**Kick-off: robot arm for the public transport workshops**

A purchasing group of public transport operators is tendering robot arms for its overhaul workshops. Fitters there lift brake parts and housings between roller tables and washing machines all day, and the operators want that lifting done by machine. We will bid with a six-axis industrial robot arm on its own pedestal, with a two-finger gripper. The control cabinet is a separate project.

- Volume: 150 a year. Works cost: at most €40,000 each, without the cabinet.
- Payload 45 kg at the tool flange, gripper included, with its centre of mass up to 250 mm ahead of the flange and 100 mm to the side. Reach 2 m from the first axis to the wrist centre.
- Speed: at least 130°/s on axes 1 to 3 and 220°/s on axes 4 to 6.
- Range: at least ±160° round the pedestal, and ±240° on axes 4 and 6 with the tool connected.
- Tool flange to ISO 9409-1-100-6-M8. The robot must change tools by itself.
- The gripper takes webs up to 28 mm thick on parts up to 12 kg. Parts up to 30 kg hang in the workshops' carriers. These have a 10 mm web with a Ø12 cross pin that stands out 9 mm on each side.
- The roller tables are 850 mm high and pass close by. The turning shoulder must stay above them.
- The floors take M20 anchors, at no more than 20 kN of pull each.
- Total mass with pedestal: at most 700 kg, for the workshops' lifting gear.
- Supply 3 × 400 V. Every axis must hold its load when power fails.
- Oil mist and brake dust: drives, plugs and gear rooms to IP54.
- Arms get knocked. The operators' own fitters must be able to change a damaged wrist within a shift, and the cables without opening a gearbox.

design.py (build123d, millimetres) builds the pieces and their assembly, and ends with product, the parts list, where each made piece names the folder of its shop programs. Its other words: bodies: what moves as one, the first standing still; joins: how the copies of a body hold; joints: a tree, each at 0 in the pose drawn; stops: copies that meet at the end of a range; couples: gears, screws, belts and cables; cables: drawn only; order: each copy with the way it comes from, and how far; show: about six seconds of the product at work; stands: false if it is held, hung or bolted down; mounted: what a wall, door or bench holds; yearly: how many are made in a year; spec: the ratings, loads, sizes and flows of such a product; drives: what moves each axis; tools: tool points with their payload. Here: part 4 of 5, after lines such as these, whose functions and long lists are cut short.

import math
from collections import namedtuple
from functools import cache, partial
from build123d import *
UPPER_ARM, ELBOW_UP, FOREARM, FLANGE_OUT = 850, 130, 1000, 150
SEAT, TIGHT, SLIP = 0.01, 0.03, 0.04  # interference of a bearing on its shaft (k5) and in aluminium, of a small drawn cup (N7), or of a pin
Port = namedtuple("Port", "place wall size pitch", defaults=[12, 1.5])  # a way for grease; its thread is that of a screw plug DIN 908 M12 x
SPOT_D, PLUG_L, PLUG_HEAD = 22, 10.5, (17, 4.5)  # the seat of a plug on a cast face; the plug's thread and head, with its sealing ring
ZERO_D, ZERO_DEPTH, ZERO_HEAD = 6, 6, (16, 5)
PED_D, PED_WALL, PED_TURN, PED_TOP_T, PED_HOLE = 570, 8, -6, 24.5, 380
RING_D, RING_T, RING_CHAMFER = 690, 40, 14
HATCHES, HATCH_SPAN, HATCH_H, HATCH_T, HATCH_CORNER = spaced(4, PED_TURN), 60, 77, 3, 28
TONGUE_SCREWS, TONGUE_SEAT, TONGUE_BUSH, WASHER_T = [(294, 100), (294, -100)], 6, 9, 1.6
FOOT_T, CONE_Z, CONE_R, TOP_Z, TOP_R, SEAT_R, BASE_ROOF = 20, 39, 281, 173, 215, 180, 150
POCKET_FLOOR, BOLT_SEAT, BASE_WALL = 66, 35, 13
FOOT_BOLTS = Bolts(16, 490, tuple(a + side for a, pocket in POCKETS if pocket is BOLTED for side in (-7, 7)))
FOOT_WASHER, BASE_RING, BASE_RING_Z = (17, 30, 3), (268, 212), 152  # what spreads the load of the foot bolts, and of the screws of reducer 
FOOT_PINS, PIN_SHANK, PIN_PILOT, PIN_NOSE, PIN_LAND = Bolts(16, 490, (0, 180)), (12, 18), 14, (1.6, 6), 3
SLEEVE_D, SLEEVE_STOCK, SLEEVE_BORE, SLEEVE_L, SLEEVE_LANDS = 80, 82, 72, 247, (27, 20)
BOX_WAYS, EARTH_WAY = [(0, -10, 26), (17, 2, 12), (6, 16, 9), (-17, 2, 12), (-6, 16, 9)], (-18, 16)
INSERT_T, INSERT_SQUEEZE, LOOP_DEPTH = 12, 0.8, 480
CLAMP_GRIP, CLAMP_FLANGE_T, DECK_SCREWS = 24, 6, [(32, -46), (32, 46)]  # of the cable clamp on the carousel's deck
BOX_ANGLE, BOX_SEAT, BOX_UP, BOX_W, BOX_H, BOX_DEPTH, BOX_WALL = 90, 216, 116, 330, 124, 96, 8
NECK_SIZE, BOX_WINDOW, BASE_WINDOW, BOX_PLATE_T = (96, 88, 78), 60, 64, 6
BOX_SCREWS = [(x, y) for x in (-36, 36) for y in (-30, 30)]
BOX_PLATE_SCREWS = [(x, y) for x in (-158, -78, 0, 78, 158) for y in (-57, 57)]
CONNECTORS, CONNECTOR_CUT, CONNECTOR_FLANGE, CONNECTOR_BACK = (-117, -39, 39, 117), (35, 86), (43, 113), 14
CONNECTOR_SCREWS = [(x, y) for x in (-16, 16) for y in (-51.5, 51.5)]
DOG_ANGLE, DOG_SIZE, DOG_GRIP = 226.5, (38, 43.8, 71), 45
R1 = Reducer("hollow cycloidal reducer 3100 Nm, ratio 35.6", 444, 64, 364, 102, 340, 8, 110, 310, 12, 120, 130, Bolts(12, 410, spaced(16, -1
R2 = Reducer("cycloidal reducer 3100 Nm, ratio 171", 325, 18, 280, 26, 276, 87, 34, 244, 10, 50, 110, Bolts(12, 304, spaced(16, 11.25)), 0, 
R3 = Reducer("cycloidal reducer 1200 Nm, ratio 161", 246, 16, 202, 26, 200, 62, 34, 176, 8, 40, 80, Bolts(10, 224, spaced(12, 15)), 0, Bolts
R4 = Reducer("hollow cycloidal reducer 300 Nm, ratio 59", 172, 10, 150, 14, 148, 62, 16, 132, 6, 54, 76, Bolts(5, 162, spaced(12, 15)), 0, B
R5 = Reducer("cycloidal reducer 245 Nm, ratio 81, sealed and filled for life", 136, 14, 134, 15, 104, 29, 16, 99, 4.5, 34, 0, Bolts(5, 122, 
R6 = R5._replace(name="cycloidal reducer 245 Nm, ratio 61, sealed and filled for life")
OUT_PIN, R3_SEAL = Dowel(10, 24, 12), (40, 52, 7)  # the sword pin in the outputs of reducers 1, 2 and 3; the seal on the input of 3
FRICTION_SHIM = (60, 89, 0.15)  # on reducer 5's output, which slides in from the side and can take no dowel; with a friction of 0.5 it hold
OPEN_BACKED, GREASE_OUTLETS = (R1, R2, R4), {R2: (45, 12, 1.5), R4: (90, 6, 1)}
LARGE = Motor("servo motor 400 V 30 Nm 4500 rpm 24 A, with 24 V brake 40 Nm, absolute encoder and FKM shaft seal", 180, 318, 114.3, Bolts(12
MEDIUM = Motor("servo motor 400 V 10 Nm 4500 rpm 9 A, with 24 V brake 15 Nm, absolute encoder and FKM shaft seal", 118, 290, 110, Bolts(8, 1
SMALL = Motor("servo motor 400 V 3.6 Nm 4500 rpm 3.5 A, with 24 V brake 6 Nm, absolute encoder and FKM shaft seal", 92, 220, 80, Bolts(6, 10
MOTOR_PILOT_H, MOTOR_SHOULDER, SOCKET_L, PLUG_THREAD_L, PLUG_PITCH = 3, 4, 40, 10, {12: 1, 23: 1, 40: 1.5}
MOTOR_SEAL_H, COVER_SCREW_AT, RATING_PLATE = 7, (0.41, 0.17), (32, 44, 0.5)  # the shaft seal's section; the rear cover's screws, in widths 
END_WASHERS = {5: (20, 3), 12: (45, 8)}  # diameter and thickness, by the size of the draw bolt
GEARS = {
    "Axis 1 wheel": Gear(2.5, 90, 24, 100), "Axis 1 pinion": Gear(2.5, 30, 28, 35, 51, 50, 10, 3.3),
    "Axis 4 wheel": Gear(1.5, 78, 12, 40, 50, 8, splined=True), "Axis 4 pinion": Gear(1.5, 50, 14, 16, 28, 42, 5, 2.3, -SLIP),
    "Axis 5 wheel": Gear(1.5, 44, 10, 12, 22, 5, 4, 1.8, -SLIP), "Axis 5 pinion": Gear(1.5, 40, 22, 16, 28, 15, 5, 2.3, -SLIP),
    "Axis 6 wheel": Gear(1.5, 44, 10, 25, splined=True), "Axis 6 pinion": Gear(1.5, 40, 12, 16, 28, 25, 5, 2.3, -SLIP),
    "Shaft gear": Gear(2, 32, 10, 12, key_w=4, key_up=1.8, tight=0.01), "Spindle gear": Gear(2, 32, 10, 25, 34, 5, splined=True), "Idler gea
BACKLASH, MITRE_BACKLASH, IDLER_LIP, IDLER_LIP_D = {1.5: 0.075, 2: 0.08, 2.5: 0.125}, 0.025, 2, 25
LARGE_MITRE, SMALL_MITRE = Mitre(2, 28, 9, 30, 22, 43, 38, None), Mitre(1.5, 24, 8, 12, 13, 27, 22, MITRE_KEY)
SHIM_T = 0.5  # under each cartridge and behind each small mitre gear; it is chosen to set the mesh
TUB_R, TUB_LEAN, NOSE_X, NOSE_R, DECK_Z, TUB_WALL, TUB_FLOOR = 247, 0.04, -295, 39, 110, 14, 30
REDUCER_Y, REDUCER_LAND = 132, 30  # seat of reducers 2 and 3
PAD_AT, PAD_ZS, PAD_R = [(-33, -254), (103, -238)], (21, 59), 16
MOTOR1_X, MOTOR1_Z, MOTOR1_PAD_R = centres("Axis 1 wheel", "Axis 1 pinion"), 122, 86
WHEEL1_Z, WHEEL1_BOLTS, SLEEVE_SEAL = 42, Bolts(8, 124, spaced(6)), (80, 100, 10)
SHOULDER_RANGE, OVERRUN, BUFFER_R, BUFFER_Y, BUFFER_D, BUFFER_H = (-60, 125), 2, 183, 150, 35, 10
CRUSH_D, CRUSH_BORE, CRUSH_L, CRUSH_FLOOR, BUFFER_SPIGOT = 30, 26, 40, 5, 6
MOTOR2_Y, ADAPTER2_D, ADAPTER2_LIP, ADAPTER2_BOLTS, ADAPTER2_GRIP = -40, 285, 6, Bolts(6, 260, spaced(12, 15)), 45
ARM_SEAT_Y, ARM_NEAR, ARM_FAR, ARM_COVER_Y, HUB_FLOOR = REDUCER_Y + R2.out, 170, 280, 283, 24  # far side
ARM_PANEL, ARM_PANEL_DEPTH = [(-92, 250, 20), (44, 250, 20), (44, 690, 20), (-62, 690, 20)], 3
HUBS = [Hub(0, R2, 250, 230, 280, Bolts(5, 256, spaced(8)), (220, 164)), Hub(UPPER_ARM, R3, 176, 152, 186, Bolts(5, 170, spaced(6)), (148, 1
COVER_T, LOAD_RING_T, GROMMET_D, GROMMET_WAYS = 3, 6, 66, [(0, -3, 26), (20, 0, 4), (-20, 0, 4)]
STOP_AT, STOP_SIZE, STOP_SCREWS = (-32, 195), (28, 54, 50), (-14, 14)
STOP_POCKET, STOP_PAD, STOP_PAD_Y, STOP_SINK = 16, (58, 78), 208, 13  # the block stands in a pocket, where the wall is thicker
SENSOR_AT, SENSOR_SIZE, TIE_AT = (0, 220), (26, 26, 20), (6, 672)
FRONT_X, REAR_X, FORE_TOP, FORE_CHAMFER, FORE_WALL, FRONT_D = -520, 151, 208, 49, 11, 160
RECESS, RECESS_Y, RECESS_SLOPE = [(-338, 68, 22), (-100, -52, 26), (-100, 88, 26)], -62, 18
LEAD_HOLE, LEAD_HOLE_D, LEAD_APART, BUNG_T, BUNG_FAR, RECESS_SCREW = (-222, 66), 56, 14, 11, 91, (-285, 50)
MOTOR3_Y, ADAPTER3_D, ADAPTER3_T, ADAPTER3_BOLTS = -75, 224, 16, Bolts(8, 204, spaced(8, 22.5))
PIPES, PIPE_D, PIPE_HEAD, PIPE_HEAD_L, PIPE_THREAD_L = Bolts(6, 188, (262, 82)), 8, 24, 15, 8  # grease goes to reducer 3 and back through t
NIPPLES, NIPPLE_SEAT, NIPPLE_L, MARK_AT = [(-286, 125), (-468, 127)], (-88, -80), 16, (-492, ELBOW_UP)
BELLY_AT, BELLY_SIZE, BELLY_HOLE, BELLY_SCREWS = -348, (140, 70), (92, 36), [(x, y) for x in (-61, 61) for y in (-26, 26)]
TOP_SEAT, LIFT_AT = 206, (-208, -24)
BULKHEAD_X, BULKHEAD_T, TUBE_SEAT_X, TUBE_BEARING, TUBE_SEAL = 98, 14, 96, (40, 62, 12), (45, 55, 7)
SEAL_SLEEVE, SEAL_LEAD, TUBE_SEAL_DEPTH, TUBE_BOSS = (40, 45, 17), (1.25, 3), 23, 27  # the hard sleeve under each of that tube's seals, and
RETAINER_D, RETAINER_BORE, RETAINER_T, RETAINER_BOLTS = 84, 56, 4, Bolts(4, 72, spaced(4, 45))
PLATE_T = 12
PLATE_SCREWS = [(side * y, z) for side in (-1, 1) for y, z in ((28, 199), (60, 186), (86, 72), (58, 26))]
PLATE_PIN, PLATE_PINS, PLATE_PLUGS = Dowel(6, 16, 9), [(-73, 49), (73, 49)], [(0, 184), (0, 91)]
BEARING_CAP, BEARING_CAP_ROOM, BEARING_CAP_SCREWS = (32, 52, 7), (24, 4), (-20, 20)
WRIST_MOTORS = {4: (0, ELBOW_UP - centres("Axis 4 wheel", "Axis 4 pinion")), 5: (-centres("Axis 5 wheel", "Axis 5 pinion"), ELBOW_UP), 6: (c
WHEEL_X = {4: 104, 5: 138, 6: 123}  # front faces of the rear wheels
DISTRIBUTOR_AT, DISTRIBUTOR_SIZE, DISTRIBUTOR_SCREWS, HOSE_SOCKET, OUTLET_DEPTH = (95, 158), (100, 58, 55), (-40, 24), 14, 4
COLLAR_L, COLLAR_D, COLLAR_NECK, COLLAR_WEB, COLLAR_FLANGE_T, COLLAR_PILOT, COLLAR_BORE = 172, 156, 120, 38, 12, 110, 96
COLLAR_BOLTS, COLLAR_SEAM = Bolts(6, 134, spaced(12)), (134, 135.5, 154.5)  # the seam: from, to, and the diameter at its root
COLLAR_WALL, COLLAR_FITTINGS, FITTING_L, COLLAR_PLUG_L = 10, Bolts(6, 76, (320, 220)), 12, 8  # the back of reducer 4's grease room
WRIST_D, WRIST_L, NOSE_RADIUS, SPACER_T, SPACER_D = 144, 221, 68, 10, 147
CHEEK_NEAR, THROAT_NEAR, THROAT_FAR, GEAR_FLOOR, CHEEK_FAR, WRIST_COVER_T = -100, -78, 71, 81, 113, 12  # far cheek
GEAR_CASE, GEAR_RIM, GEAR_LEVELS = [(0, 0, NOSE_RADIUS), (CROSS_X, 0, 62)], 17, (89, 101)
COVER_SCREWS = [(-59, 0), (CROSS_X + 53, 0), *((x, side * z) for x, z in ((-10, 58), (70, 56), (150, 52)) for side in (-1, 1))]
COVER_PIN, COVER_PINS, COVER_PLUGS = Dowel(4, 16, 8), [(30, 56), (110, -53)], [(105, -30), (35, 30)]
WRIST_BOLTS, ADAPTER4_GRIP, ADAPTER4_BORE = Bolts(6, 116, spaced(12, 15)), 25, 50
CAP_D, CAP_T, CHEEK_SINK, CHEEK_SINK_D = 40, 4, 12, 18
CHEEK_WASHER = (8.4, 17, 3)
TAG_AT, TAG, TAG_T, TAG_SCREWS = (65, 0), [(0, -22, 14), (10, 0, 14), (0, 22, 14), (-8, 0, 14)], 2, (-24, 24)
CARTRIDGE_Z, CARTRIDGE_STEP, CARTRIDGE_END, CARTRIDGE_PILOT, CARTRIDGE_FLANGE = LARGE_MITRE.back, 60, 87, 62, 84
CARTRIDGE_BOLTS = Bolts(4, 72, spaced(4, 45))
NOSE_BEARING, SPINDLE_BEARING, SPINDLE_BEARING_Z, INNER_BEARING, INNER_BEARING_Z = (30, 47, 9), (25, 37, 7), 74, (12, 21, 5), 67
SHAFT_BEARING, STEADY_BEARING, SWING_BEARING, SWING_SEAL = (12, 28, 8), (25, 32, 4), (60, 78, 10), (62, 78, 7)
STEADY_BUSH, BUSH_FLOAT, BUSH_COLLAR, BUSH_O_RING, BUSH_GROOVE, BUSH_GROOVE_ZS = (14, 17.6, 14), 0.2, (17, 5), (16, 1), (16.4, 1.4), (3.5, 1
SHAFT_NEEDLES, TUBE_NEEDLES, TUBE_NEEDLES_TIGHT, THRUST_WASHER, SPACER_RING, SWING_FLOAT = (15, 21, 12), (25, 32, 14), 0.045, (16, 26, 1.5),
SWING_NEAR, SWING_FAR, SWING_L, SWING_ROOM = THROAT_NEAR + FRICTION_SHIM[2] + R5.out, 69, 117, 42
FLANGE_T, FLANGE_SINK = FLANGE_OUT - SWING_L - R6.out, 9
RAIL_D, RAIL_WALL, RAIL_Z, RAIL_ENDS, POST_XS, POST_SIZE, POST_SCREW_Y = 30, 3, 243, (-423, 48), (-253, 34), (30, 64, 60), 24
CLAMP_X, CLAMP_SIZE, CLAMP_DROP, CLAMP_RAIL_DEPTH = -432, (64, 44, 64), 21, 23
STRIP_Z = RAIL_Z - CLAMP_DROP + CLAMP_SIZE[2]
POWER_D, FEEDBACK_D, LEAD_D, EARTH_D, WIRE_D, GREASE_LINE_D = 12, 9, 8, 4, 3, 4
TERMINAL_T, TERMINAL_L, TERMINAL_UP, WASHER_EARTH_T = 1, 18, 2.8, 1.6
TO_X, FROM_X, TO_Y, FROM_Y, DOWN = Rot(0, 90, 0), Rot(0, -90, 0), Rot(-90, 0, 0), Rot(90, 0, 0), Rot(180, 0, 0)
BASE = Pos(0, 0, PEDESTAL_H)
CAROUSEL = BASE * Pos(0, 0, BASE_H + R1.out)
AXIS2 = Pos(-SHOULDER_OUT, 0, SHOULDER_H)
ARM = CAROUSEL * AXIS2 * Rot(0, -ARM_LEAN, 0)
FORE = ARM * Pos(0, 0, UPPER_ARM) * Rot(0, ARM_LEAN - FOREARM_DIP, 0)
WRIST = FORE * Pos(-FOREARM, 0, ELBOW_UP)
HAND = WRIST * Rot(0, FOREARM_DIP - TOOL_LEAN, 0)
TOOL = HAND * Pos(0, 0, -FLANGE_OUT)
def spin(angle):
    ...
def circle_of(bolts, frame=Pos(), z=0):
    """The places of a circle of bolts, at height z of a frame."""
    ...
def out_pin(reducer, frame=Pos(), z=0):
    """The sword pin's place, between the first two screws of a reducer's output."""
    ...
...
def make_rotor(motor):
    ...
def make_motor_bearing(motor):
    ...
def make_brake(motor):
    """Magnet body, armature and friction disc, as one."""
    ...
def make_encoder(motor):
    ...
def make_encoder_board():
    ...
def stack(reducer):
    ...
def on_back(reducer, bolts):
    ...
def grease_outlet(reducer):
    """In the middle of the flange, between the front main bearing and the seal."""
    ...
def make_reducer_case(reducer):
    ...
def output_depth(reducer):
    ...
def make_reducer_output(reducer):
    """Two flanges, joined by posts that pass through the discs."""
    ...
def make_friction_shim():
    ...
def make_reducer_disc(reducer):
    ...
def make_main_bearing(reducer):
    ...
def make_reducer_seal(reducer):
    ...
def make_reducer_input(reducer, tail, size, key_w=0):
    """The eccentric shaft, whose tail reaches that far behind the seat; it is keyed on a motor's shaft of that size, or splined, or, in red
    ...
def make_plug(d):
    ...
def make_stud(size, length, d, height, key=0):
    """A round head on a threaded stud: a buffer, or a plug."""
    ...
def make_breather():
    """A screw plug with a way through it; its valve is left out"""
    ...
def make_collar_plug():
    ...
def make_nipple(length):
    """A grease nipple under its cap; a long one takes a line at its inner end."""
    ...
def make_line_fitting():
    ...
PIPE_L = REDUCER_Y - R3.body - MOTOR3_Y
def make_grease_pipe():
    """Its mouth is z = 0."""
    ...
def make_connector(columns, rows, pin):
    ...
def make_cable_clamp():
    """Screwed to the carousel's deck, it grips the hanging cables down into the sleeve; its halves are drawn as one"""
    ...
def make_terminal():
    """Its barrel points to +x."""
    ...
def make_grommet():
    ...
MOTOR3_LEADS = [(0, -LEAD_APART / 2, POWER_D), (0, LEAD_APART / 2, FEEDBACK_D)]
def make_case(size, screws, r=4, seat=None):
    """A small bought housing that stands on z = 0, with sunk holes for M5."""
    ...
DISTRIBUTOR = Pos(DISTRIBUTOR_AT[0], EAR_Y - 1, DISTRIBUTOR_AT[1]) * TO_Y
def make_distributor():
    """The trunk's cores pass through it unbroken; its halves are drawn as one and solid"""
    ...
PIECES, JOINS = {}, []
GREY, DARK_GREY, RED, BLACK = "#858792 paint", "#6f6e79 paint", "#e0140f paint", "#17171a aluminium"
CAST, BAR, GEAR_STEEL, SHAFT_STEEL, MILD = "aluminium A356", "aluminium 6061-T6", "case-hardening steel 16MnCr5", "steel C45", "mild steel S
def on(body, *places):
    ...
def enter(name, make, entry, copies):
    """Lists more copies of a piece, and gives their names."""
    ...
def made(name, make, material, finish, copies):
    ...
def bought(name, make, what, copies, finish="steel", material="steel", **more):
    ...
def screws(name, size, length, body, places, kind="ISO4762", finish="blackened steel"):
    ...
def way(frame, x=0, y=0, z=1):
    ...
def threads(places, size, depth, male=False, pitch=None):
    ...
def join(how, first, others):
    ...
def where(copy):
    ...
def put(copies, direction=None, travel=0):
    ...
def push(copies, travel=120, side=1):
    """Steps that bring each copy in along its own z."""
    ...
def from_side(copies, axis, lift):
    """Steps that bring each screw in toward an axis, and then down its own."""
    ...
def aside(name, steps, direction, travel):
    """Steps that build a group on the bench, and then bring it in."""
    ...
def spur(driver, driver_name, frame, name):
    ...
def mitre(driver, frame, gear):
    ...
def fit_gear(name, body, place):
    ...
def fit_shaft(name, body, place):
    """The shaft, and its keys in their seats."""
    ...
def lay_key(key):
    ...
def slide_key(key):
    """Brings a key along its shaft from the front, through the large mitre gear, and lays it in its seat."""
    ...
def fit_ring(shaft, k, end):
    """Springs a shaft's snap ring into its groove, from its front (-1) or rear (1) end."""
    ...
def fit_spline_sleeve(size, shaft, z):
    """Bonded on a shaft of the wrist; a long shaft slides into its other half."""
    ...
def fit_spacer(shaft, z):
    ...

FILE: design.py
def draw_up(body, place, size, length):
    """An end washer, and the bolt that draws it toward the end of a shaft."""
    d, t = END_WASHERS[size]
    washer = bought(f"End washer M{size}", partial(make_end_washer, size), f"countersunk shaft end washer {d} x {t} for M{size}", on(body, place), "blackened steel")
    return push(washer) + push(screws(f"Draw bolt M{size}x{length}", size, length, body, [place * Pos(0, 0, t)], "ISO10642"))


def fit_bearing(name, sizes, place, housing, shaft, slips=False):
    """Both rings, pressed into and onto the copies named; slips: the outer ring slides in, and a cover or cap holds it.
    The clearance is C3, as the tight seats take up part of it."""
    what = {SPINDLE_BEARING: "BEARING 6805", SHAFT_BEARING: "BEARING 6001", INNER_BEARING: "BEARING 6801"}.get(sizes, "sealed ball bearing {} x {} x {}".format(*sizes)) + " C3"
    rings = [bought(f"{name} {ring}", partial(make_race, sizes, ring == "outer ring"), what, on(body_of(seat), place))[0] for ring, seat in (("outer ring", housing), ("inner ring", shaft))]
    join("press", shaft, rings[1:])
    if not slips:
        join("press", housing, rings[:1])
    return rings


def fit_needles(name, number, sizes, place, housing):
    cup = bought(name, partial(make_needles, sizes), "drawn cup needle bearing {}, {} x {} x {}".format(number, *sizes), on(body_of(housing), place))
    join("press", housing, cup)
    return cup


def body_of(copy):
    name, _, number = copy.rpartition("-")
    return PIECES[name].copies[int(number) - 1][0]


def fit_seal(name, sizes, place, housing):
    seal = bought(name, partial(make_lip_seal, *sizes, oversize=0.3), "radial shaft seal DIN 3760 {} x {} x {}".format(*sizes), on(body_of(housing), place), "black rubber", "rubber FKM")
    join("press", housing, seal)
    return seal


def fit_dowels(name, pin, places, housing):
    pins = enter(name, partial(make_dowel, pin.d, pin.length), {"bought": f"ISO2338 {pin.d}x{pin.length}"}, on(body_of(housing), *(place * Pos(0, 0, -pin.sunk) for place in places)))
    join("press", housing, pins)  # a dowel is m6 in H7, and is drawn size on size
    return push(pins)

def fit_sword_pin(name, pin, place, centre, housing):
    """Pressed in with its lands square to the line to centre: the spigot or round dowel that locates the piece."""
    toward = (place.inverse() * centre).position
    what = f"hardened and ground sword locating pin {pin.d} e7 x {pin.length - pin.sunk}, with shank {pin.d} r6 x {pin.sunk}"
    sword = bought(name, partial(make_sword_pin, pin), what, on(body_of(housing), place * spin(math.degrees(math.atan2(toward.Y, toward.X)))))
    join("press", housing, sword)
    return push(sword)


def fit_pin_pair(names, pin, places, housing):
    """A round dowel that locates, and a sword pin that clocks."""
    return fit_dowels(names[0], pin, places[:1], housing) + fit_sword_pin(names[1], pin, places[1], places[0], housing)


def fit_seal_sleeve(shaft, place):
    what = "inner ring IR {} x {} x {} for a shaft seal, 60 HRC, ground without lead, with a lead-in".format(*SEAL_SLEEVE)
    sleeve = bought("Seal sleeve", make_seal_sleeve, what, on(body_of(shaft), where(shaft) * place), material="bearing steel 100Cr6")
    join("press", shaft, sleeve)
    return push(sleeve)


def fit_steady_bush(shaft, tube):
    """Goes on the shaft on the bench, its rear collar against a shoulder; the shaft then carries it to its place in the tube."""
    (d, length), at = BUSH_COLLAR, where(shaft) * Pos(0, 0, BUSH_X)
    collars = bought("Bush collar", partial(make_washer, STEADY_BUSH[0] + SLIP, d, length), f"hardened spacer ring {STEADY_BUSH[0]} x {d} x {length}", on(body_of(shaft), *(where(shaft) * Pos(0, 0, x) for x in BUSH_COLLAR_XS)))
    bush = made("Steady bush", make_steady_bush, "sintered bronze", "bronze", on(body_of(tube), at))
    o_rings = enter("Bush O-ring", partial(make_o_ring, *BUSH_O_RING), {"bought": "ORING {}x{}".format(*BUSH_O_RING)}, on(body_of(tube), *(at * Pos(0, 0, z) for z in BUSH_GROOVE_ZS)))
    join("glue", shaft, collars)
    for seat in (*bush, tube):
        join("press", seat, o_rings)
    return push(collars[1:], 500, -1) + aside("steady bush", put(bush) + push(o_rings[:1], 20, -1) + push(o_rings[1:], 20), way(at, z=-1), 500) + push(collars[:1], 500, -1)


def fit_zero_stud(housing, place):
    stud = bought("Zero stud", partial(make_stud, ZERO_D, ZERO_DEPTH - 1, *ZERO_HEAD), "headed locating pin 6 m6, hardened", on(body_of(housing), where(housing) * place), "stainless steel")
    join("press", housing, stud)  # drawn size on size
    return push(stud, 40)


def fit_plugs(body, frame, ports):
    size, pitch = ports[0].size, ports[0].pitch
    return push(bought("Screw plug", partial(make_stud, size, PLUG_L, *PLUG_HEAD, 6), f"screw plug DIN 908 M{size}x{pitch} with sealing ring", on(body, *(frame * port.place for port in ports)), "zinc steel",
                       threads=threads([Pos()], size, PLUG_L, True, pitch)), 60)


def fit_nipples(name, length, body, places):
    return push(bought(name, partial(make_nipple, length), f"grease nipple M6 x {length} with cap", on(body, *places), "#d8dc50 plastic", grams=8, threads=threads([Pos()], 6, length, True)), 40)


def socket_thread(at, d):
    return threads([at * Pos(0, 0, PLUG_THREAD_L)], d - 3, PLUG_THREAD_L, True, PLUG_PITCH[d - 3])


def fit_plug(body, at, d):
    return bought(f"Plug M{d - 3}", partial(make_plug, d), f"keyed circular plug M{d - 3}", on(body, at), "nickel", "zinc", grams=4 * d, threads=threads([Pos(0, 0, PLUG_THREAD_L)], d - 3, PLUG_THREAD_L, False, PLUG_PITCH[d - 3]))


def fit_earth(body, at):
    washer = bought("Earth washer", partial(rod, 10, 0, WASHER_EARTH_T, bore=5.3), "toothed contact washer M5", on(body, at), "zinc steel")
    terminal = bought("Earth terminal", make_terminal, "ring terminal M5 for 4 mm2", on(body, at * Pos(0, 0, WASHER_EARTH_T)), "nickel", "copper")
    return push(washer) + push(terminal) + push(screws("Earth screw", 5, 8, body, [at * Pos(0, 0, WASHER_EARTH_T + TERMINAL_T)], finish="zinc steel"))


Fitted = namedtuple("Fitted", "unit fixed moving screws plugs")


def fit_motor(axis, motor, body, frame, rotor_frame, screw_length):
    size, room, grams = {LARGE: "Large", MEDIUM: "Elbow", SMALL: "Wrist"}[motor], inside(motor), 1000 * motor.kg
    part = lambda name, make, share, finish, material, copies, **more: bought(f"{size} motor {name}", make, motor.name, copies, finish, material, grams=round(share * grams), **more)
    socket_threads = [t for at, d in zip(sockets(motor), motor.plugs) for t in socket_thread(at, d)]
    housing = part("housing", partial(make_motor_housing, motor), 0.26, RED, "aluminium", on(body, frame), threads=socket_threads)
    stator = part("stator", partial(make_stator, motor), 0.4, "copper", "steel", on(body, frame))
    rotor = part("rotor", partial(make_rotor, motor), 0.2, "steel", "steel", on(f"rotor {axis}", rotor_frame), threads=threads([Pos(0, 0, motor.shaft_l)], *motor.centre))
    rest = [*part("bearing", partial(make_motor_bearing, motor), 0.01, "steel", "steel", on(body, frame * Pos(0, 0, -room.shield), frame * Pos(0, 0, -room.stator_end - 12))),
            *part("seal", partial(make_lip_seal, room.journal, room.journal + 2 * MOTOR_SEAL_H, 2 * MOTOR_PILOT_H), 10 / grams, "black rubber", "rubber FKM", on(body, frame * Pos(0, 0, -MOTOR_PILOT_H))),
            *part("brake", partial(make_brake, motor), 0.11, "blackened steel", "steel", on(body, frame)), *part("encoder", partial(make_encoder, motor), 0.008, "aluminium", "aluminium", on(body, frame)),
            *part("encoder board", make_encoder_board, 10 / grams, "green plastic", "FR4", on(body, frame * Pos(0, 0, -room.encoder_end - 2)))]
    bolts = screws(f"{size} motor screw", motor.bolts.size, screw_length, body, [p * DOWN for p in circle_of(motor.bolts, frame, -motor.flange_t)], finish="zinc steel")
    plugs = [fit_plug(body, frame * at, d)[0] for at, d in zip(sockets(motor), motor.plugs)]
    return Fitted([*housing, *stator, *rotor, *rest], stator[0], rotor[0], bolts, plugs)


def fit_reducer(axis, reducer, case, output, driver, screw_length, *input_sizes):
    """case, output and driver: the body and the frame of each."""
    at, grams, (body, frame) = stack(reducer), 1000 * reducer.kg, case
    part = lambda name, make, share, copies, finish="steel", material="steel", **more: bought(f"Reducer {axis} {name}", make, reducer.name, copies, finish, material, grams=round(share * grams), **more)
    outlets = [grease_outlet(reducer)] if reducer in GREASE_OUTLETS else []
    tapped_holes = {R2: threads(on_back(R2, ADAPTER2_BOLTS), 6, 18), R3: threads(on_back(R3, PIPES), PIPES.size, PIPE_THREAD_L + 2)}.get(reducer, [])
    tapped_holes += [thread for port in outlets for thread in threads([port.place], port.size, port_thread(port), pitch=port.pitch)]
    case_threads = {"threads": tapped_holes} if tapped_holes else {}
    out_threads = {} if reducer is R4 else {"threads": threads(circle_of(reducer.out_bolts, z=reducer.out), reducer.out_bolts.size, output_depth(reducer))}
    in_threads = {"threads": threads(circle_of(WHEEL1_BOLTS, Pos(0, 0, -WHEEL1_Z) * DOWN), 8, 19)} if reducer is R1 else {}
    housing = part("case", partial(make_reducer_case, reducer), 0.38, [case], "#6d6258 steel" if reducer is R1 else "blackened steel", **case_threads)
    carrier = part("output", partial(make_reducer_output, reducer), 0.4, [output], **out_threads)
    shaft = part("input", partial(make_reducer_input, reducer, *input_sizes), 0.04 if reducer in (R2, R6) else 0.06, [driver], **in_threads)
    seals = [frame * Pos(0, 0, reducer.nose) * DOWN, *([] if reducer in OPEN_BACKED else [frame * Pos(0, 0, -reducer.body)])]
    rest = [*part("disc", partial(make_reducer_disc, reducer), 0.055, on(output[0], *(output[1] * Pos(0, 0, at.discs_from + k * at.disc) for k in (0, 1)))),
            *part("main bearing", partial(make_main_bearing, reducer), 0.024, on(body, frame * Pos(0, 0, at.discs_from - at.bearing), frame * Pos(0, 0, at.discs_to))),
            *part("seal", partial(make_reducer_seal, reducer), 0.001, on(body, *seals), "black rubber", "rubber FKM")]
    for port in outlets:
        length, (d, height) = PLUG_L * port.size / 12, (size * port.size / 12 for size in PLUG_HEAD)
        rest += part("outlet plug", partial(make_stud, port.size, length, d, height, port.size / 2), 0.0003, on(body, frame * port.place), "zinc steel", threads=threads([Pos()], port.size, length, True, port.pitch))
    if reducer is R3:
        rest += part("input seal", partial(make_lip_seal, *R3_SEAL), 0.001, on(output[0], output[1] * Pos(0, 0, 0.5 - reducer.body)), "black rubber", "rubber FKM")
    ring = reducer.case_bolts._replace(angles=[a for a in reducer.case_bolts.angles if reducer is not R1 or a + DOG_ANGLE != 360])  # the dog has a longer screw
    bolts = screws(f"Reducer {axis} case screw", ring.size, screw_length, body, circle_of(ring, frame, reducer.flange_t - reducer.sunk), finish="zinc steel" if reducer is R4 else "blackened steel")
    return Fitted([*housing, *carrier, *shaft, *rest], housing[0], shaft[0], bolts, [])


def fit_pinion(axis, rotor, bolt_length, teeth_first=False):
    """The pinion on its motor's keyed shaft, and the steps that fit it; the motor's bearings take no force. That of axis 1 is tight, and the M12 thread in the shaft's end draws it on.
    Those of the wrist slide on by hand, in a medium-strength retaining compound that fills the play of bore and key, and the draw bolt clamps them to the shoulder."""
    gear, body = GEARS[f"Axis {axis} pinion"], body_of(rotor)
    end = where(rotor) * Pos(0, 0, MOTOR_SHOULDER + gear.width + gear.hub_l)
    pinion = fit_gear(f"Axis {axis} pinion", body, where(rotor) * Pos(0, 0, MOTOR_SHOULDER) if teeth_first else end * DOWN)
    join("glue" if gear.tight < 0 else "press", rotor, pinion)
    return pinion[0], put(pinion, way(end), 120) + draw_up(body, end, (LARGE if axis == 1 else SMALL).centre[0], bolt_length)


def mount_motor(axis, motor, frame, pinion=None):
    back = way(frame, z=-1)
    steps = aside(f"motor {axis}", put(motor.unit) + pinion[1], back, 350) if pinion else put(motor.unit, back, 350)
    return steps + push(motor.screws, 330) + push(motor.plugs, 14)


Cartridge = namedtuple("Cartridge", "housing mitre spindle core small steps")


def fit_cartridge(number, body, frame, spindle_body, turn, inner=None):
    """A cartridge with its spindle and large mitre gear; inner: name, body and frame of a shaft that runs in the spindle."""
    cartridge = made("Cartridge", make_cartridge, SHAFT_STEEL, "steel", on(body, frame))
    (spindle,), _ = fit_shaft("Spindle", spindle_body, turn)
    rear, nose = (fit_bearing(name, sizes, frame * Pos(0, 0, z), cartridge[0], spindle) for name, sizes, z in (("Spindle bearing", SPINDLE_BEARING, SPINDLE_BEARING_Z), ("Nose bearing", NOSE_BEARING, CARTRIDGE_Z)))
    gear = bought("Large mitre gear", partial(make_mitre, LARGE_MITRE), f"hardened and ground mitre gear, module 2, 28 teeth, splined {spline_name(LARGE_MITRE.bore)}", on(spindle_body, turn))
    join("glue", spindle, gear)
    steps, core, small = put(cartridge) + push(rear) + push([spindle], side=-1) + push(nose, side=-1) + fit_ring(spindle, 0, 1) + push(gear, side=-1), None, None
    if inner:
        (core,), keys = fit_shaft(*inner)
        needles = push(fit_needles("Shaft needle bearing", "HK1512", SHAFT_NEEDLES, frame * Pos(0, 0, SPINDLE_FRONT), spindle), side=-1)
        if inner[0] == "Input shaft":
            bearing = fit_bearing("Inner bearing", INNER_BEARING, frame * Pos(0, 0, INNER_BEARING_Z), spindle, core)
            steps += push(bearing, side=-1) + push([core], side=-1) + needles + fit_spline_sleeve(12, core, INPUT_TAIL) + fit_spline_sleeve(25, spindle, SPINDLE_TAIL)
        else:
            steps += needles + push([core], 250) + lay_key(keys[-1])
        if inner[0] != "Pitch shaft":
            shim = bought("Mitre shim", partial(rod, 18, 0, SHIM_T, bore=12.1), f"shim ring DIN 988 12 x 18 x {SHIM_T}", on(inner[1], frame * Pos(0, 0, SMALL_MITRE.back)))
            small, = bought("Small mitre gear", partial(make_mitre, SMALL_MITRE), "hardened and ground mitre gear, module 1.5, 24 teeth, bore 12 with keyway", [inner[1:]])
            join("glue", core, [small])
            steps += push(shim, side=-1) + slide_key(keys[0]) + push([small], side=-1)
    shim = made("Cartridge shim", make_cartridge_shim, "stainless steel 304", "stainless steel", on(body, frame * Pos(0, 0, GEAR_FLOOR)))
    bolts = screws("Cartridge screw", 4, 12, body, circle_of(CARTRIDGE_BOLTS, frame, CARTRIDGE_END), "ISO10642")
    return Cartridge(cartridge[0], gear[0], spindle, core, small, push(shim) + aside(f"cartridge {number}", steps, way(frame), 250) + push(bolts))


# ---- Pedestal
SHELL = spin(0) * Pos(0, 0, RING_T)
ring = made("Floor ring", make_floor_ring, MILD, GREY, on("ground", Pos()))
shell = made("Pedestal shell", make_pedestal_shell, MILD, DARK_GREY, on("ground", SHELL))
top = made("Pedestal top", make_pedestal_top, MILD, GREY, on("ground", SHELL * Pos(0, 0, SHELL_H)))
join("weld", shell[0], ring + top)  # MAG fillet welds, from inside
hatches = made("Hatch", make_hatch, "steel DC01", DARK_GREY, on("ground", *(SHELL * spin(a) for a in HATCHES)))
pins = [bought(name, partial(make_foot_pin, form == "sword"), f"hardened and ground {form} locating pin {FOOT_PINS.size} e7, with shank {PIN_SHANK[0]} s6", on("ground", place))[0]
        for name, form, place in zip(("Foot pin", "Sword pin"), ("round", "sword"), circle_of(FOOT_PINS, BASE))]
join("press", top[0], pins)
ORDER = put(ring) + push(shell) + push(top) + [step for hatch in hatches for step in put([hatch], way(where(hatch), 1, 0, 0), 150)]
ORDER += push(screws("Hatch screw", 5, 10, "ground", [SHELL * p for p in hatch_screws(PED_D / 2 + HATCH_T)], "ISO7380", DARK_GREY))
ORDER += put(made("Cable tongue", make_cable_tongue, "PA12", GREY, on("ground", spin(PED_TURN))), way(spin(PED_TURN), 1, 0, 0), 200)
ORDER += push(bought("Tongue bush", partial(rod, TONGUE_BUSH, 0, TONGUE_SEAT, bore=6.4), "compression limiter 6.4 x 9 x 6", on("ground", *(spin(PED_TURN) * Pos(x, y, RING_T) for x, y in TONGUE_SCREWS))))
washers = enter("Tongue washer", partial(rod, 12, 0, WASHER_T, bore=6.4), {"bought": "ISO7089 M6"}, on("ground", *(spin(PED_TURN) * Pos(x, y, RING_T + TONGUE_SEAT) for x, y in TONGUE_SCREWS)))
ORDER += push(washers) + push(screws("Tongue screw", 6, 16, "ground", [where(washer) * Pos(0, 0, WASHER_T) for washer in washers])) + push(pins)

# ---- Axis 1: the reducer's output stands on the base, and its case turns with the carousel
MOTOR1 = CAROUSEL * Pos(MOTOR1_X, 0, MOTOR1_Z) * DOWN * spin(-90)
ROTOR1, RATIO1 = spur(CAROUSEL, "Axis 1 wheel", MOTOR1, "Axis 1 pinion")
base = made("Base", make_base, CAST, GREY, on("ground", BASE))
sleeve = made("Cable sleeve", make_cable_sleeve, MILD, "steel", on("ground", BASE * Pos(0, 0, BASE_ROOF)))
join("glue", base[0], sleeve)
carousel = made("Carousel", make_carousel, CAST, GREY, on("carousel", CAROUSEL))
reducer1 = fit_reducer(1, R1, ("carousel", CAROUSEL * DOWN), ("ground", CAROUSEL * DOWN), ("wheel 1", CAROUSEL * DOWN), 55, 20, SLEEVE_STOCK + 6)
wheel1 = fit_gear("Axis 1 wheel", "wheel 1", CAROUSEL * Pos(0, 0, WHEEL1_Z))
motor1 = fit_motor(1, LARGE, "carousel", MOTOR1, ROTOR1, 35)
pinion1 = fit_pinion(1, motor1.moving, 35)
DOG = CAROUSEL * spin(DOG_ANGLE) * DOWN * Pos(R1.case_bolts.pcd / 2, 0, R1.flange_t - R1.sunk)
steps = put(carousel) + push(fit_seal("Sleeve seal", SLEEVE_SEAL, CAROUSEL * Pos(0, 0, DECK_Z - TUB_WALL + SLEEVE_SEAL[2]) * DOWN, carousel[0]), 200)
steps += fit_nipples("Grease nipple", 6, "carousel", [CAROUSEL * port.place for port in FILLING_PORTS])
steps += aside("reducer 1", put(reducer1.unit) + push(wheel1) + push(screws("Wheel screw", 8, 40, "wheel 1", circle_of(WHEEL1_BOLTS, CAROUSEL, WHEEL1_Z + GEARS["Axis 1 wheel"].width))), [0, 0, -1], 200) + push(reducer1.screws)
steps += push(made("Stop dog", make_stop_dog, SHAFT_STEEL, "blackened steel", on("carousel", DOG))) + push(screws("Dog screw", 12, 100, "carousel", [DOG * Pos(0, 0, DOG_GRIP)]))
steps += fit_sword_pin("Hub pin", OUT_PIN, out_pin(R1, CAROUSEL * DOWN, R1.out), CAROUSEL, "Reducer 1 output-1") + aside("base", put(base) + push(sleeve), [0, 0, -1], 350)
steps += push(made("Base ring", make_base_ring, SHAFT_STEEL, "blackened steel", on("ground", BASE * BASE_RING_SEAT)), 250)
steps += push(screws("Reducer 1 output screw", 12, 55, "ground", circle_of(R1.out_bolts, BASE * BASE_RING_SEAT, LOAD_RING_T)), 250)
steps += fit_earth("ground", BASE * BASE_EARTHS[0]) + push(screws("Pocket screw", 8, 12, "ground", [BASE * POCKET_SEAT], finish="zinc steel"))
clamp = bought("Cable clamp", make_cable_clamp, "two-part flanged cable clamp with rubber liners, five ways", on("carousel", CAROUSEL * Pos(0, 0, DECK_Z)), "black plastic", "PA6")
steps += [{"put": clamp, "path": [[0, 0, CLAMP_GRIP + 2], [0, 300, 0]]}] + push(screws("Deck screw", 5, 16, "carousel", [CAROUSEL * Pos(x, y, DECK_Z + CLAMP_FLANGE_T) for x, y in DECK_SCREWS]))
BOX_PLATE = BASE * BOX * Pos(0, 0, BOX_DEPTH)
steps += push(made("Box neck", make_box_neck, BAR, GREY, on("ground", BASE * BOX_NECK)))
box = made("Connector box", make_connector_box, BAR, GREY, on("ground", BASE * BOX))
insert = bought("Cable insert", partial(flat_piece, [(0, 0, (BOX_WINDOW + INSERT_SQUEEZE) / 2)], INSERT_T, [*BOX_WAYS, (*EARTH_WAY, EARTH_D)]),
                "slit rubber cable clamp for a 60 mm hole, six ways", on("ground", BASE * BOX), "black rubber", "rubber EPDM")
join("press", box[0], insert)
steps += push(box) + push(screws("Box screw", 8, 100, "ground", [BASE * BOX * Pos(x, y, BOX_WALL) for x, y in BOX_SCREWS]), 200) + push(insert) + fit_earth("ground", BASE * BOX * BOX_EARTH)
steps += push(made("Connector plate", make_connector_plate, BAR, GREY, on("ground", BOX_PLATE))) + push(screws("Box plate screw", 5, 16, "ground", [BOX_PLATE * Pos(x, y, BOX_PLATE_T) for x, y in BOX_PLATE_SCREWS]))
for name, contacts, pins, places in (("Trunk connector", "modules of 3 x 40 A and 12 x 16 A at 690 V, and 12 x 10 A", (3, 9, 2.5), CONNECTORS[:1]), ("Motor connector", "4 x 80 A at 830 V, and 2 x 16 A", (2, 3, 6), CONNECTORS[1:3]),
                                     ("Signal connector", "72 x 10 A at 250 V", (6, 12, 1.6), CONNECTORS[3:])):
    steps += push(bought(name, partial(make_connector, *pins), f"heavy-duty connector, bulkhead housing 16B, {contacts}", on("ground", *(BOX_PLATE * Pos(x, 0, BOX_PLATE_T) for x in places)), "#9a9da2 paint", "aluminium", grams=330))
steps += push(screws("Connector screw", 4, 10, "ground", [BOX_PLATE * Pos(across + x, y, BOX_PLATE_T + 5) for across in CONNECTORS for x, y in CONNECTOR_SCREWS]))
washers = enter("Foot washer", partial(make_washer, *FOOT_WASHER), {"bought": "ISO7089 M16"}, on("ground", *circle_of(FOOT_BOLTS, BASE, BOLT_SEAT)))  # 300 HV
ORDER += aside("turret", steps, [0, 0, 1], 200) + from_side(washers, BASE, 40) + from_side(screws("Foot bolt", 16, 60, "ground", circle_of(FOOT_BOLTS, BASE, BOLT_SEAT + FOOT_WASHER[2])), BASE, 90)
ORDER += fit_earth("ground", BASE * BASE_EARTHS[1]) + fit_earth("ground", where(top[0]) * PEDESTAL_EARTH)
ORDER += mount_motor(1, motor1, MOTOR1, pinion1)

# ---- Axis 2
MOTOR2 = CAROUSEL * AXIS2 * Pos(0, MOTOR2_Y, 0) * TO_Y * spin(180)
ADAPTER2_AT = CAROUSEL * AXIS2 * Pos(0, MOTOR2_Y, 0) * FROM_Y
reducer2 = fit_reducer(2, R2, ("carousel", CAROUSEL * SEAT2), ("upper arm", ARM * Pos(0, REDUCER_Y, 0) * TO_Y), ("rotor 2", MOTOR2 * Pos(0, 0, REDUCER_Y - MOTOR2_Y)), 40, REDUCER_Y - MOTOR2_Y - MOTOR_SHOULDER, LARGE.shaft, LARGE.key_w)
motor2 = fit_motor(2, LARGE, "carousel", MOTOR2, MOTOR2, 35)
ORDER += put(reducer2.unit, [0, 1, 0], 350) + push(reducer2.screws) + push(made("Shoulder adapter", make_shoulder_adapter, BAR, BLACK, on("carousel", ADAPTER2_AT)), 350)
ORDER += push(screws("Shoulder adapter screw", 6, 60, "carousel", circle_of(ADAPTER2_BOLTS, ADAPTER2_AT, ADAPTER2_GRIP - ADAPTER2_L))) + mount_motor(2, motor2, MOTOR2)
ORDER += push(screws("Pad screw", 12, 12, "carousel", [CAROUSEL * Pos(x, y, z) * FROM_Y for x, y in PAD_AT for z in PAD_ZS], finish="zinc steel"))
ORDER += push(bought("Breather", make_breather, "breather plug M12x1.5 with sealing ring, whose valve opens at 0.2 bar", on("carousel", CAROUSEL * BREATHER_PORT.place), "zinc steel",
                     threads=threads([Pos()], BREATHER_PORT.size, PLUG_L, True, BREATHER_PORT.pitch)), 60)
ORDER += fit_plugs("carousel", CAROUSEL, [LEVEL_PORT]) + fit_plugs("carousel", ADAPTER2_AT, ADAPTER2_PORTS) + fit_zero_stud(carousel[0], CAROUSEL_ZEROS[1])
crush_sleeves = made("Crush sleeve", make_crush_sleeve, "aluminium 6061-T4", "aluminium", on("carousel", *(CAROUSEL * seat for seat in BUFFER_SEATS)))
buffers = bought("Buffer", partial(make_stud, CRUSH_BORE + INSERT_SQUEEZE, BUFFER_SPIGOT, BUFFER_D, BUFFER_H), f"polyurethane push-in buffer {BUFFER_D} x {BUFFER_H}, 92 Shore A, for a {CRUSH_BORE} mm hole",
                 on("carousel", *(where(copy) * Pos(0, 0, CRUSH_L) for copy in crush_sleeves)), "#d9d4b8 plastic", "TPU", grams=15)

JOINS.extend([copy, buffer, "press"] for copy, buffer in zip(crush_sleeves, buffers))
ORDER += push(crush_sleeves, 20) + push(screws("Crush sleeve screw", 8, 16, "carousel", [where(copy) * Pos(0, 0, CRUSH_FLOOR) for copy in crush_sleeves], finish="zinc steel"), 60)
ORDER += push(buffers, 20) + fit_earth("carousel", CAROUSEL * CAROUSEL_EARTH)

# ---- Upper arm
STOP, SENSOR, TIE = ARM * STOP_FLOOR, ARM * arm_face(*SENSOR_AT), ARM * arm_face(*TIE_AT, ARM_NEAR + ARM_PANEL_DEPTH + 1)
steps = put(made("Upper arm", make_upper_arm, CAST, GREY, on("upper arm", ARM))) + push(made("Stop block", make_stop_block, SHAFT_STEEL, "blackened steel", on("upper arm", STOP)))
steps += push(screws("Stop screw", 12, 55, "upper arm", [STOP * Pos(0, y, STOP_SIZE[2] - STOP_SINK) for y in STOP_SCREWS])) + fit_earth("upper arm", ARM * ARM_EARTH)
steps += push(bought("Vibration sensor", partial(make_case, SENSOR_SIZE, [(0, 0)], seat=6), "vibration sensor 24 V, IO-Link", on("upper arm", SENSOR), "white plastic", "aluminium", grams=50))
steps += push(bought("Tie mount", partial(make_case, (22, 22, 12), [(0, 0)], 3, 6), "cable tie mount 22 x 22", on("upper arm", TIE), "white plastic", "PA6"))
steps += push(screws("Sensor screw", 5, 16, "upper arm", [SENSOR * Pos(0, 0, 6), TIE * Pos(0, 0, 6)], finish="zinc steel"))
ORDER += fit_sword_pin("Hub pin", OUT_PIN, out_pin(R2, ARM * TO_Y, ARM_SEAT_Y), ARM, "Reducer 2 output-1") + aside("upper arm", steps, [0, 1, 0], 200)
HUB_RING, HEAD_RING = (ARM * Pos(0, ARM_SEAT_Y + HUB_FLOOR, hub.z) * TO_Y for hub in HUBS)
ORDER += push(made("Hub ring", make_hub_ring, SHAFT_STEEL, "blackened steel", on("upper arm", HUB_RING)), 200) + push(screws("Reducer 2 output screw", 12, 50, "upper arm", circle_of(R2.out_bolts, HUB_RING, LOAD_RING_T)), 200)

# ---- Wrist: each train is set out from its long shaft, so that all teeth mesh as drawn
LINE, CROSS, TRUNNION, ROLL, IDLER = WRIST * CARTRIDGES["input"], WRIST * CARTRIDGES["cross"], WRIST * CARTRIDGES["trunnion"], HAND * DOWN, WRIST * IDLER_AT
CROSS5, RATIO_CROSS5 = mitre(LINE, CROSS, SMALL_MITRE)
IDLER5, RATIO_IDLER = spur(CROSS5, "Shaft gear", IDLER, "Idler gear")
PITCH5, RATIO_PITCH = spur(IDLER5, "Idler gear", TRUNNION, "Shaft gear")
CROSS6, RATIO_CROSS6 = mitre(LINE, CROSS, LARGE_MITRE)
IDLER6, _ = spur(CROSS6, "Spindle gear", IDLER, "Idler gear")
PITCH6, _ = spur(IDLER6, "Idler gear", TRUNNION, "Spindle gear")
ROLL6, RATIO_ROLL6 = mitre(PITCH6, ROLL, LARGE_MITRE)
housing = made("Wrist housing", make_wrist_housing, CAST, GREY, on("wrist", WRIST))
swing = made("Swing body", make_swing_body, CAST, DARK_GREY, on("swing", HAND))
line = fit_cartridge(1, "wrist", LINE, "tube 6", LINE, ("Input shaft", "shaft 5", LINE))
cross = fit_cartridge(2, "wrist", CROSS, "cross spindle", CROSS6, ("Cross shaft", "cross shaft", CROSS5))
trunnion = fit_cartridge(3, "wrist", TRUNNION, "pitch spindle", PITCH6, ("Pitch shaft", "pitch shaft", PITCH5))
roll = fit_cartridge(4, "swing", ROLL, "roll spindle", ROLL6)
reducer5 = fit_reducer(5, R5, ("swing", HAND * SEAT5), ("wrist", WRIST * SEAT5), ("pitch shaft", PITCH5 * Pos(0, 0, SWING_NEAR) * DOWN), 16, R5.body + 2, 12)
reducer6 = fit_reducer(6, R6, ("swing", HAND * SEAT6), ("flange", HAND * SEAT6), ("roll spindle", ROLL6 * Pos(0, 0, SWING_L)), 16, R6.body - 1, 25)
steps = put(swing) + push(fit_bearing("Swing bearing", SWING_BEARING, TRUNNION * Pos(0, 0, CARTRIDGE_STEP - SWING_FLOAT - SWING_BEARING[2]), swing[0], trunnion.housing))
steps += push(fit_seal("Swing seal", SWING_SEAL, HAND * Pos(0, SWING_FAR, 0) * FROM_Y, swing[0]), side=-1) + roll.steps
steps += put(reducer6.unit, way(ROLL), 120) + push(reducer6.screws) + put(reducer5.unit, way(TRUNNION, z=-1), 120) + push(reducer5.screws)
steps += push(made("Tool flange", make_tool_flange, "alloy steel 42CrMo4", "steel", on("flange", TOOL * DOWN))) + push(screws("Flange screw", 8, 20, "flange", circle_of(R6.out_bolts, TOOL * DOWN, -FLANGE_SINK)))
steps += fit_plugs("swing", HAND, SWING_PORTS) + fit_zero_stud(swing[0], SWING_ZERO)
steps += push(bought("Friction shim", make_friction_shim, "diamond-coated friction shim {} x {} x {}, sold with the reducer".format(*FRICTION_SHIM), on("wrist", WRIST * SEAT5 * Pos(0, 0, R5.out)), "nickel"))
cap = made("Pilot cap", make_pilot_cap, BAR, DARK_GREY, on("wrist", WRIST * CHEEK))
join("glue", housing[0], cap)
WRIST_STEPS = put(housing) + line.steps + cross.steps + aside("swing", steps, way(ROLL), 250) + push(cap)
WRIST_STEPS += push(bought("Cheek washer", partial(make_washer, *CHEEK_WASHER), "hardened washer {} x {} x {}".format(*CHEEK_WASHER), on("wrist", *circle_of(R5.out_bolts, WRIST * CHEEK, -CHEEK_SINK)), "blackened steel"))
WRIST_STEPS += push(screws("Cheek screw", 8, 25, "wrist", circle_of(R5.out_bolts, WRIST * CHEEK, CHEEK_WASHER[2] - CHEEK_SINK))) + trunnion.steps
idler_pin, _ = fit_shaft("Idler pin", "wrist", IDLER)
join("glue", housing[0], idler_pin)
WRIST_STEPS += push(idler_pin)
TRAINS = {}
for axis, name, level, shafts, idler_at in ((6, "Spindle gear", Pos(0, 0, GEAR_LEVELS[0] + GEARS["Spindle gear"].width) * DOWN, (cross.spindle, trunnion.spindle), IDLER6 * Pos(0, 0, GEAR_LEVELS[0])),
                                            (5, "Shaft gear", Pos(0, 0, GEAR_LEVELS[1]), (cross.core, trunnion.core), IDLER5 * Pos(0, 0, GEAR_LEVELS[1] + GEARS["Idler gear"].width) * DOWN)):
    ends = [fit_gear(name, body_of(shaft), where(shaft) * level)[0] for shaft in shafts]
    JOINS.extend([gear, shaft, "glue" if GEARS[name].splined else "press"] for gear, shaft in zip(ends, shafts))
    idler = fit_gear("Idler gear", f"idler {axis}", idler_at)
    rings = fit_bearing("Shaft bearing", SHAFT_BEARING, idler_at * Pos(0, 0, IDLER_LIP), idler[0], idler_pin[0])
    WRIST_STEPS += put(ends, way(IDLER), 120) + aside(f"idler {axis}", put(idler) + push(rings), way(IDLER), 120)
    if axis == 6:
        WRIST_STEPS += push(bought("Thrust washer", partial(rod, THRUST_WASHER[1], -THRUST_WASHER[2], 0, bore=THRUST_WASHER[0] + 0.1), "bronze thrust washer {} x {} x {}".format(*THRUST_WASHER),
                                   [(body_of(core), where(core) * Pos(0, 0, GEAR_LEVELS[1])) for core in (cross.core, trunnion.core)], "bronze", "phosphor bronze"))
        WRIST_STEPS += push(bought("Idler shim", partial(rod, 17, 0, 2, bore=12.1), "support ring DIN 988 12 x 17 x 2", on("wrist", IDLER * Pos(0, 0, GEAR_LEVELS[1] - 2))))
    TRAINS[axis] = (ends[0], idler[0], ends[1])
COVER = WRIST * COVER_SEAT
cover = made("Wrist cover", make_wrist_cover, BAR, GREY, on("wrist", COVER))
for at, shaft in ((CROSS, cross.core), (TRUNNION, trunnion.core)):
    WRIST_STEPS += fit_spacer(shaft, CHEEK_FAR - SPACER_RING[2]) + push(fit_bearing("Shaft bearing", SHAFT_BEARING, at * Pos(0, 0, CHEEK_FAR), cover[0], shaft, slips=True))
WRIST_STEPS += fit_pin_pair(("Wrist cover pin", "Wrist cover sword pin"), COVER_PIN, [COVER * Pos(*at) for at in COVER_PINS], housing[0]) + push(cover)
WRIST_STEPS += push(screws("Wrist cover screw", 5, 20, "wrist", [COVER * Pos(x, y, WRIST_COVER_T) for x, y in COVER_SCREWS]))
WRIST_STEPS += fit_plugs("wrist", COVER, COVER_PORTS) + fit_plugs("wrist", WRIST, WRIST_PORTS) + fit_zero_stud(housing[0], WRIST_ZERO)
WRIST_STEPS += push(made("Cheek plate", make_cheek_plate, "stainless steel 304", "#dcdcdc steel", on("wrist", WRIST * CHEEK * Pos(*TAG_AT))))
WRIST_STEPS += push(screws("Cheek plate screw", 4, 8, "wrist", [WRIST * CHEEK * Pos(TAG_AT[0], TAG_AT[1] + y, TAG_T) for y in TAG_SCREWS], "ISO7380", "zinc steel"))
ADAPTER4_AT, SEAT4 = WRIST * WRIST_BACK * Pos(0, 0, SPACER_T), FORE * FRONT * Pos(0, 0, COLLAR_L)
WRIST_STEPS += push(made("Spacer ring", make_spacer_ring, "stainless steel 304", "stainless steel", on("wrist", WRIST * WRIST_BACK))) + push(made("Wrist adapter", make_wrist_adapter, BAR, BLACK, on("wrist", ADAPTER4_AT)))
WRIST_STEPS += push(screws("Wrist adapter screw", 6, 45, "wrist", circle_of(WRIST_BOLTS, ADAPTER4_AT, ADAPTER4_GRIP)))
reducer4 = fit_reducer(4, R4, ("forearm", SEAT4), ("wrist", SEAT4), ("tube 4", SEAT4), 20, R4.body, 40)
WRIST_STEPS += put(reducer4.unit, way(LINE), 120) + push(screws("Reducer 4 output screw", 6, 90, "wrist", [p * DOWN for p in circle_of(R4.out_bolts, SEAT4, -R4.body)]))

# ---- Forearm, with the drives of the wrist behind the elbow
forearm = made("Forearm", make_forearm, CAST, GREY, on("forearm", FORE))
LONG, PLATE, BULKHEAD, COLLAR_AT = FORE * Pos(0, 0, ELBOW_UP) * TO_X, FORE * REAR, FORE * TUBE_SEAT, FORE * FRONT
((tube4,), _), ((tube6,), _), ((shaft5,), (wheel_key,)) = (fit_shaft(name, body, LONG) for name, body in (("Axis 4 tube", "tube 4"), ("Axis 6 tube", "tube 6"), ("Axis 5 shaft", "shaft 5")))
WHEELS = {axis: fit_gear(f"Axis {axis} wheel", body_of(shaft), LONG * place) for axis, shaft, place in ((4, tube4, Pos(0, 0, WHEEL_BACK[4]) * DOWN), (6, tube6, Pos(0, 0, WHEEL_X[6])), (5, shaft5, Pos(0, 0, WHEEL_X[5])))}
steps = put(forearm) + push(fit_seal("Tube seal", TUBE_SEAL, BULKHEAD * Pos(0, 0, -TUBE_SEAL_DEPTH), forearm[0]))
steps += push(fit_bearing("Tube bearing", TUBE_BEARING, BULKHEAD * Pos(0, 0, -TUBE_BEARING[2]), forearm[0], tube4)) + push(made("Bearing retainer", make_bearing_retainer, MILD, "blackened steel", on("forearm", BULKHEAD)))
steps += push(screws("Retainer screw", 4, 12, "forearm", circle_of(RETAINER_BOLTS, BULKHEAD, RETAINER_T), "ISO10642"))
sleeves = fit_seal_sleeve(tube4, Pos(0, 0, SLEEVE_SHOULDERS[0]) * DOWN) + fit_seal_sleeve(tube4, Pos(0, 0, SLEEVE_SHOULDERS[1]))
JOINS.extend([shaft, *WHEELS[axis], "glue"] for axis, shaft in ((4, tube4), (6, tube6)))
steps += aside("tube 4", put([tube4]) + sleeves + push(fit_needles("Tube needle bearing", "HK2514-RS", TUBE_NEEDLES, LONG * Pos(0, 0, NEEDLES_X), tube4)), way(LONG, z=-1), 700) + put(WHEELS[4], way(LONG), 120) + fit_ring(tube4, 1, 1)
collar = made("Collar", make_collar, BAR, "#2c2a2c aluminium", on("forearm", COLLAR_AT))
FITTINGS = [place * DOWN for place in circle_of(COLLAR_FITTINGS, COLLAR_AT, COLLAR_WEB)]
fittings = bought("Line fitting", make_line_fitting, "push-in fitting M6 for a 4 mm grease line", on("forearm", *FITTINGS), "nickel", "brass", threads=threads([Pos()], 6, COLLAR_WALL - 2, True))
steps += aside("collar", put(collar) + push(fit_seal("Tube seal", TUBE_SEAL, COLLAR_AT * Pos(0, 0, COLLAR_SEAL_Z), collar[0]), 200) + push(fittings), way(COLLAR_AT), 200)
steps += push(screws("Collar screw", 6, 25, "forearm", circle_of(COLLAR_BOLTS, COLLAR_AT, COLLAR_FLANGE_T), finish="zinc steel"), 200)
plugs = bought("Collar plug", make_collar_plug, "taper screw plug DIN 906 M12x1.5", on("forearm", *(COLLAR_AT * port.place for port in COLLAR_PORTS)), "blackened steel",
               threads=threads([Pos()], COLLAR_PORTS[0].size, COLLAR_PLUG_L, True, COLLAR_PORTS[0].pitch))
steps += push(plugs, 200) + push([tube6], 950, -1)
steps += push(fit_bearing("Steady bearing", STEADY_BEARING, LONG * Pos(0, 0, STEADY_X), tube4, tube6), 160, -1) + fit_ring(tube4, 0, -1) + fit_ring(tube6, 0, -1)
steps += fit_ring(tube6, 1, 1) + push(WHEELS[6]) + fit_ring(tube6, 2, 1)
steps += aside("shaft 5", put([shaft5]) + fit_steady_bush(shaft5, tube6) + lay_key(wheel_key) + push(WHEELS[5]) + fit_spacer(shaft5, REAR_X + PLATE_T - SHAFT_BEARING[2] - SPACER_RING[2]), way(LONG), 950)
plate, SHAFT_TOP = made("Motor plate", make_motor_plate, BAR, BLACK, on("forearm", PLATE)), PLATE * Pos(0, ELBOW_UP, PLATE_T)
steps += fit_pin_pair(("Motor plate pin", "Motor plate sword pin"), PLATE_PIN, [PLATE * Pos(*at) for at in PLATE_PINS], forearm[0]) + push(plate)
steps += push(screws("Motor plate screw", 6, 16, "forearm", [PLATE * Pos(y, z, PLATE_T - 6.5) for y, z in PLATE_SCREWS])) + fit_plugs("forearm", PLATE, PLATE_PORTS)
steps += push(fit_bearing("Shaft bearing", SHAFT_BEARING, SHAFT_TOP * Pos(0, 0, -SHAFT_BEARING[2]), plate[0], shaft5, slips=True)) + draw_up("shaft 5", SHAFT_TOP, 5, 16)
steps += push(made("Bearing cap", make_bearing_cap, BAR, BLACK, on("forearm", SHAFT_TOP))) + push(screws("Cap screw", 4, 16, "forearm", [SHAFT_TOP * Pos(0, z, BEARING_CAP[2]) for z in BEARING_CAP_SCREWS]))
steps += aside("wrist", WRIST_STEPS, way(SEAT4), 200) + from_side(reducer4.screws, SEAT4, 25)
MOTORS, ROTORS, PINIONS, PINION_RATIOS, MOTOR_AT = {1: motor1, 2: motor2}, {1: ROTOR1, 2: MOTOR2}, {}, {}, {}
for axis, (y, z) in WRIST_MOTORS.items():
    MOTOR_AT[axis] = frame = FORE * Pos(REAR_X + PLATE_T, y, z) * FROM_X * spin(-90 * (axis == 4))
    ROTORS[axis], PINION_RATIOS[axis] = spur(LONG, f"Axis {axis} wheel", frame, f"Axis {axis} pinion")
    MOTORS[axis] = fit_motor(axis, SMALL, "forearm", frame, ROTORS[axis], 20)
    PINIONS[axis] = fit_pinion(axis, MOTORS[axis].moving, 35 if axis == 4 else 16, teeth_first=axis == 5)
    steps += mount_motor(axis, MOTORS[axis], frame, PINIONS[axis])

# ---- Axis 3
ROTORS[3] = MOTOR3 = FORE * Pos(0, MOTOR3_Y, 0) * TO_Y * spin(-90)
ADAPTER3_AT, HEAD = FORE * Pos(0, MOTOR3_Y, 0) * FROM_Y, ARM * Pos(0, 0, UPPER_ARM) * TO_Y
reducer3 = fit_reducer(3, R3, ("forearm", FORE * SEAT3), ("upper arm", HEAD * Pos(0, 0, REDUCER_Y)), ("rotor 3", MOTOR3 * Pos(0, 0, REDUCER_Y - MOTOR3_Y)), 35, REDUCER_Y - MOTOR3_Y - MOTOR_SHOULDER, MEDIUM.shaft, MEDIUM.key_w)
MOTORS[3] = fit_motor(3, MEDIUM, "forearm", MOTOR3, MOTOR3, 25)
steps += put(reducer3.unit, [0, 1, 0], 300) + push(reducer3.screws) + push(made("Elbow adapter", make_elbow_adapter, BAR, BLACK, on("forearm", ADAPTER3_AT)))
PIPE_PORTS = [Port(place, PIPE_HEAD_L - 2) for place in circle_of(PIPES)]
pipe_threads = threads([Pos()], 12, PIPE_HEAD_L - 2, pitch=PIPE_PORTS[0].pitch) + threads([Pos(0, 0, -PIPE_L)], PIPES.size, PIPE_THREAD_L, True)
steps += push(screws("Elbow adapter screw", 8, 20, "forearm", circle_of(ADAPTER3_BOLTS, ADAPTER3_AT, -7)))
steps += push(bought("Grease pipe", make_grease_pipe, f"grease extension pipe M6 to M12x1.5, {PIPE_L} long", on("forearm", *circle_of(PIPES, ADAPTER3_AT)), "copper", "brass", threads=pipe_threads), 200)
steps += fit_plugs("forearm", ADAPTER3_AT, PIPE_PORTS) + mount_motor(3, MOTORS[3], MOTOR3)

steps += push(made("Belly cover", make_belly_cover, "aluminium 5052-H32", GREY, on("forearm", FORE * BELLY))) + push(screws("Cover screw", 5, 10, "forearm", [FORE * BELLY * Pos(x, y, COVER_T) for x, y in BELLY_SCREWS], "ISO7380", "zinc steel"))
NIPPLE_AT = [FORE * Pos(x, y, z) * FROM_Y for (x, z), y in zip(NIPPLES, NIPPLE_SEAT)]  # both feed reducer 4, while its outlet plug is out; a tenth is drawn off again, to leave air
steps += push(made("Nipple plate", make_nipple_plate, "stainless steel 304", "stainless steel", on("forearm", FORE * NIPPLE_PLATE_SEAT)))
steps += fit_nipples("Line nipple", NIPPLE_L, "forearm", NIPPLE_AT) + push(screws("Recess screw", 5, 8, "forearm", [FORE * RECESS_SEAT], finish="zinc steel"))
bungs = bought("Lead bung", partial(flat_piece, [(0, 0, (LEAD_HOLE_D + INSERT_SQUEEZE) / 2)], BUNG_T, MOTOR3_LEADS), "slit rubber cable clamp for a 56 mm hole, two ways",
               on("forearm", *(FORE * Pos(LEAD_HOLE[0], y, LEAD_HOLE[1]) * TO_Y for y in (RECESS_Y, BUNG_FAR - BUNG_T))), "black rubber", "rubber EPDM")
join("press", forearm[0], bungs)
steps += push(bungs[:1], 60, -1) + push(bungs[1:], 60)
steps += push(bought("Gauge stud", partial(make_stud, 6, 10, 20, 5, 4), "mastering stud M6", on("forearm", FORE * Pos(MARK_AT[0], NIPPLE_SEAT[1], MARK_AT[1]) * FROM_Y), "stainless steel", threads=threads([Pos()], 6, 10, True)))
steps += push(screws("Lifting point screw", 10, 12, "forearm", [FORE * Pos(*LIFT_AT, TOP_SEAT)], finish="zinc steel"))
distributor = bought("Distributor", make_distributor, "two-part cable breakout with 12 strain reliefs and a fitting for hose NW 40", on("forearm", FORE * DISTRIBUTOR), "black plastic", "PA6", grams=380)
steps += fit_earth("forearm", FORE * FOREARM_EARTH) + push(distributor)
steps += push(screws("Distributor screw", 5, 20, "forearm", [FORE * DISTRIBUTOR * Pos(x, 0, 12) for x in DISTRIBUTOR_SCREWS]))
steps += fit_sword_pin("Hub pin", OUT_PIN, out_pin(R3, HEAD, ARM_SEAT_Y), HEAD, "Reducer 3 output-1")
ORDER += aside("forearm", steps, [0, -1, 0], 200) + push(made("Head ring", make_head_ring, SHAFT_STEEL, "blackened steel", on("upper arm", HEAD_RING)), 200)
ORDER += push(screws("Reducer 3 output screw", 10, 45, "upper arm", circle_of(R3.out_bolts, HEAD_RING, LOAD_RING_T)), 200)
for hub, name, make, turn in zip(HUBS, ("Hub cover", "Head cover"), (make_hub_cover, make_head_cover), (0, 180)):
    at = ARM * Pos(0, ARM_COVER_Y, hub.z) * TO_Y
    lid = made(name, make, "aluminium 5052-H32", GREY, on("upper arm", at))
    grommet = bought("Grommet", make_grommet, "slit rubber grommet with strain relief for a 66 mm hole, three ways", on("upper arm", at * spin(turn)), "black rubber", "rubber EPDM")
    join("snap", lid[0], grommet)
    ORDER += aside(name.lower(), put(lid) + push(grommet), way(at), 120) + push(screws("Cover screw", 5, 10, "upper arm", circle_of(hub.cover_bolts, at, COVER_T), "ISO7380"))

# ---- Dress pack
POSTS, CLAMP, STRIP = [FORE * Pos(x, 0, TOP_SEAT) for x in POST_XS], FORE * Pos(CLAMP_X, 0, RAIL_Z), FORE * Pos(CLAMP_X, 0, STRIP_Z)
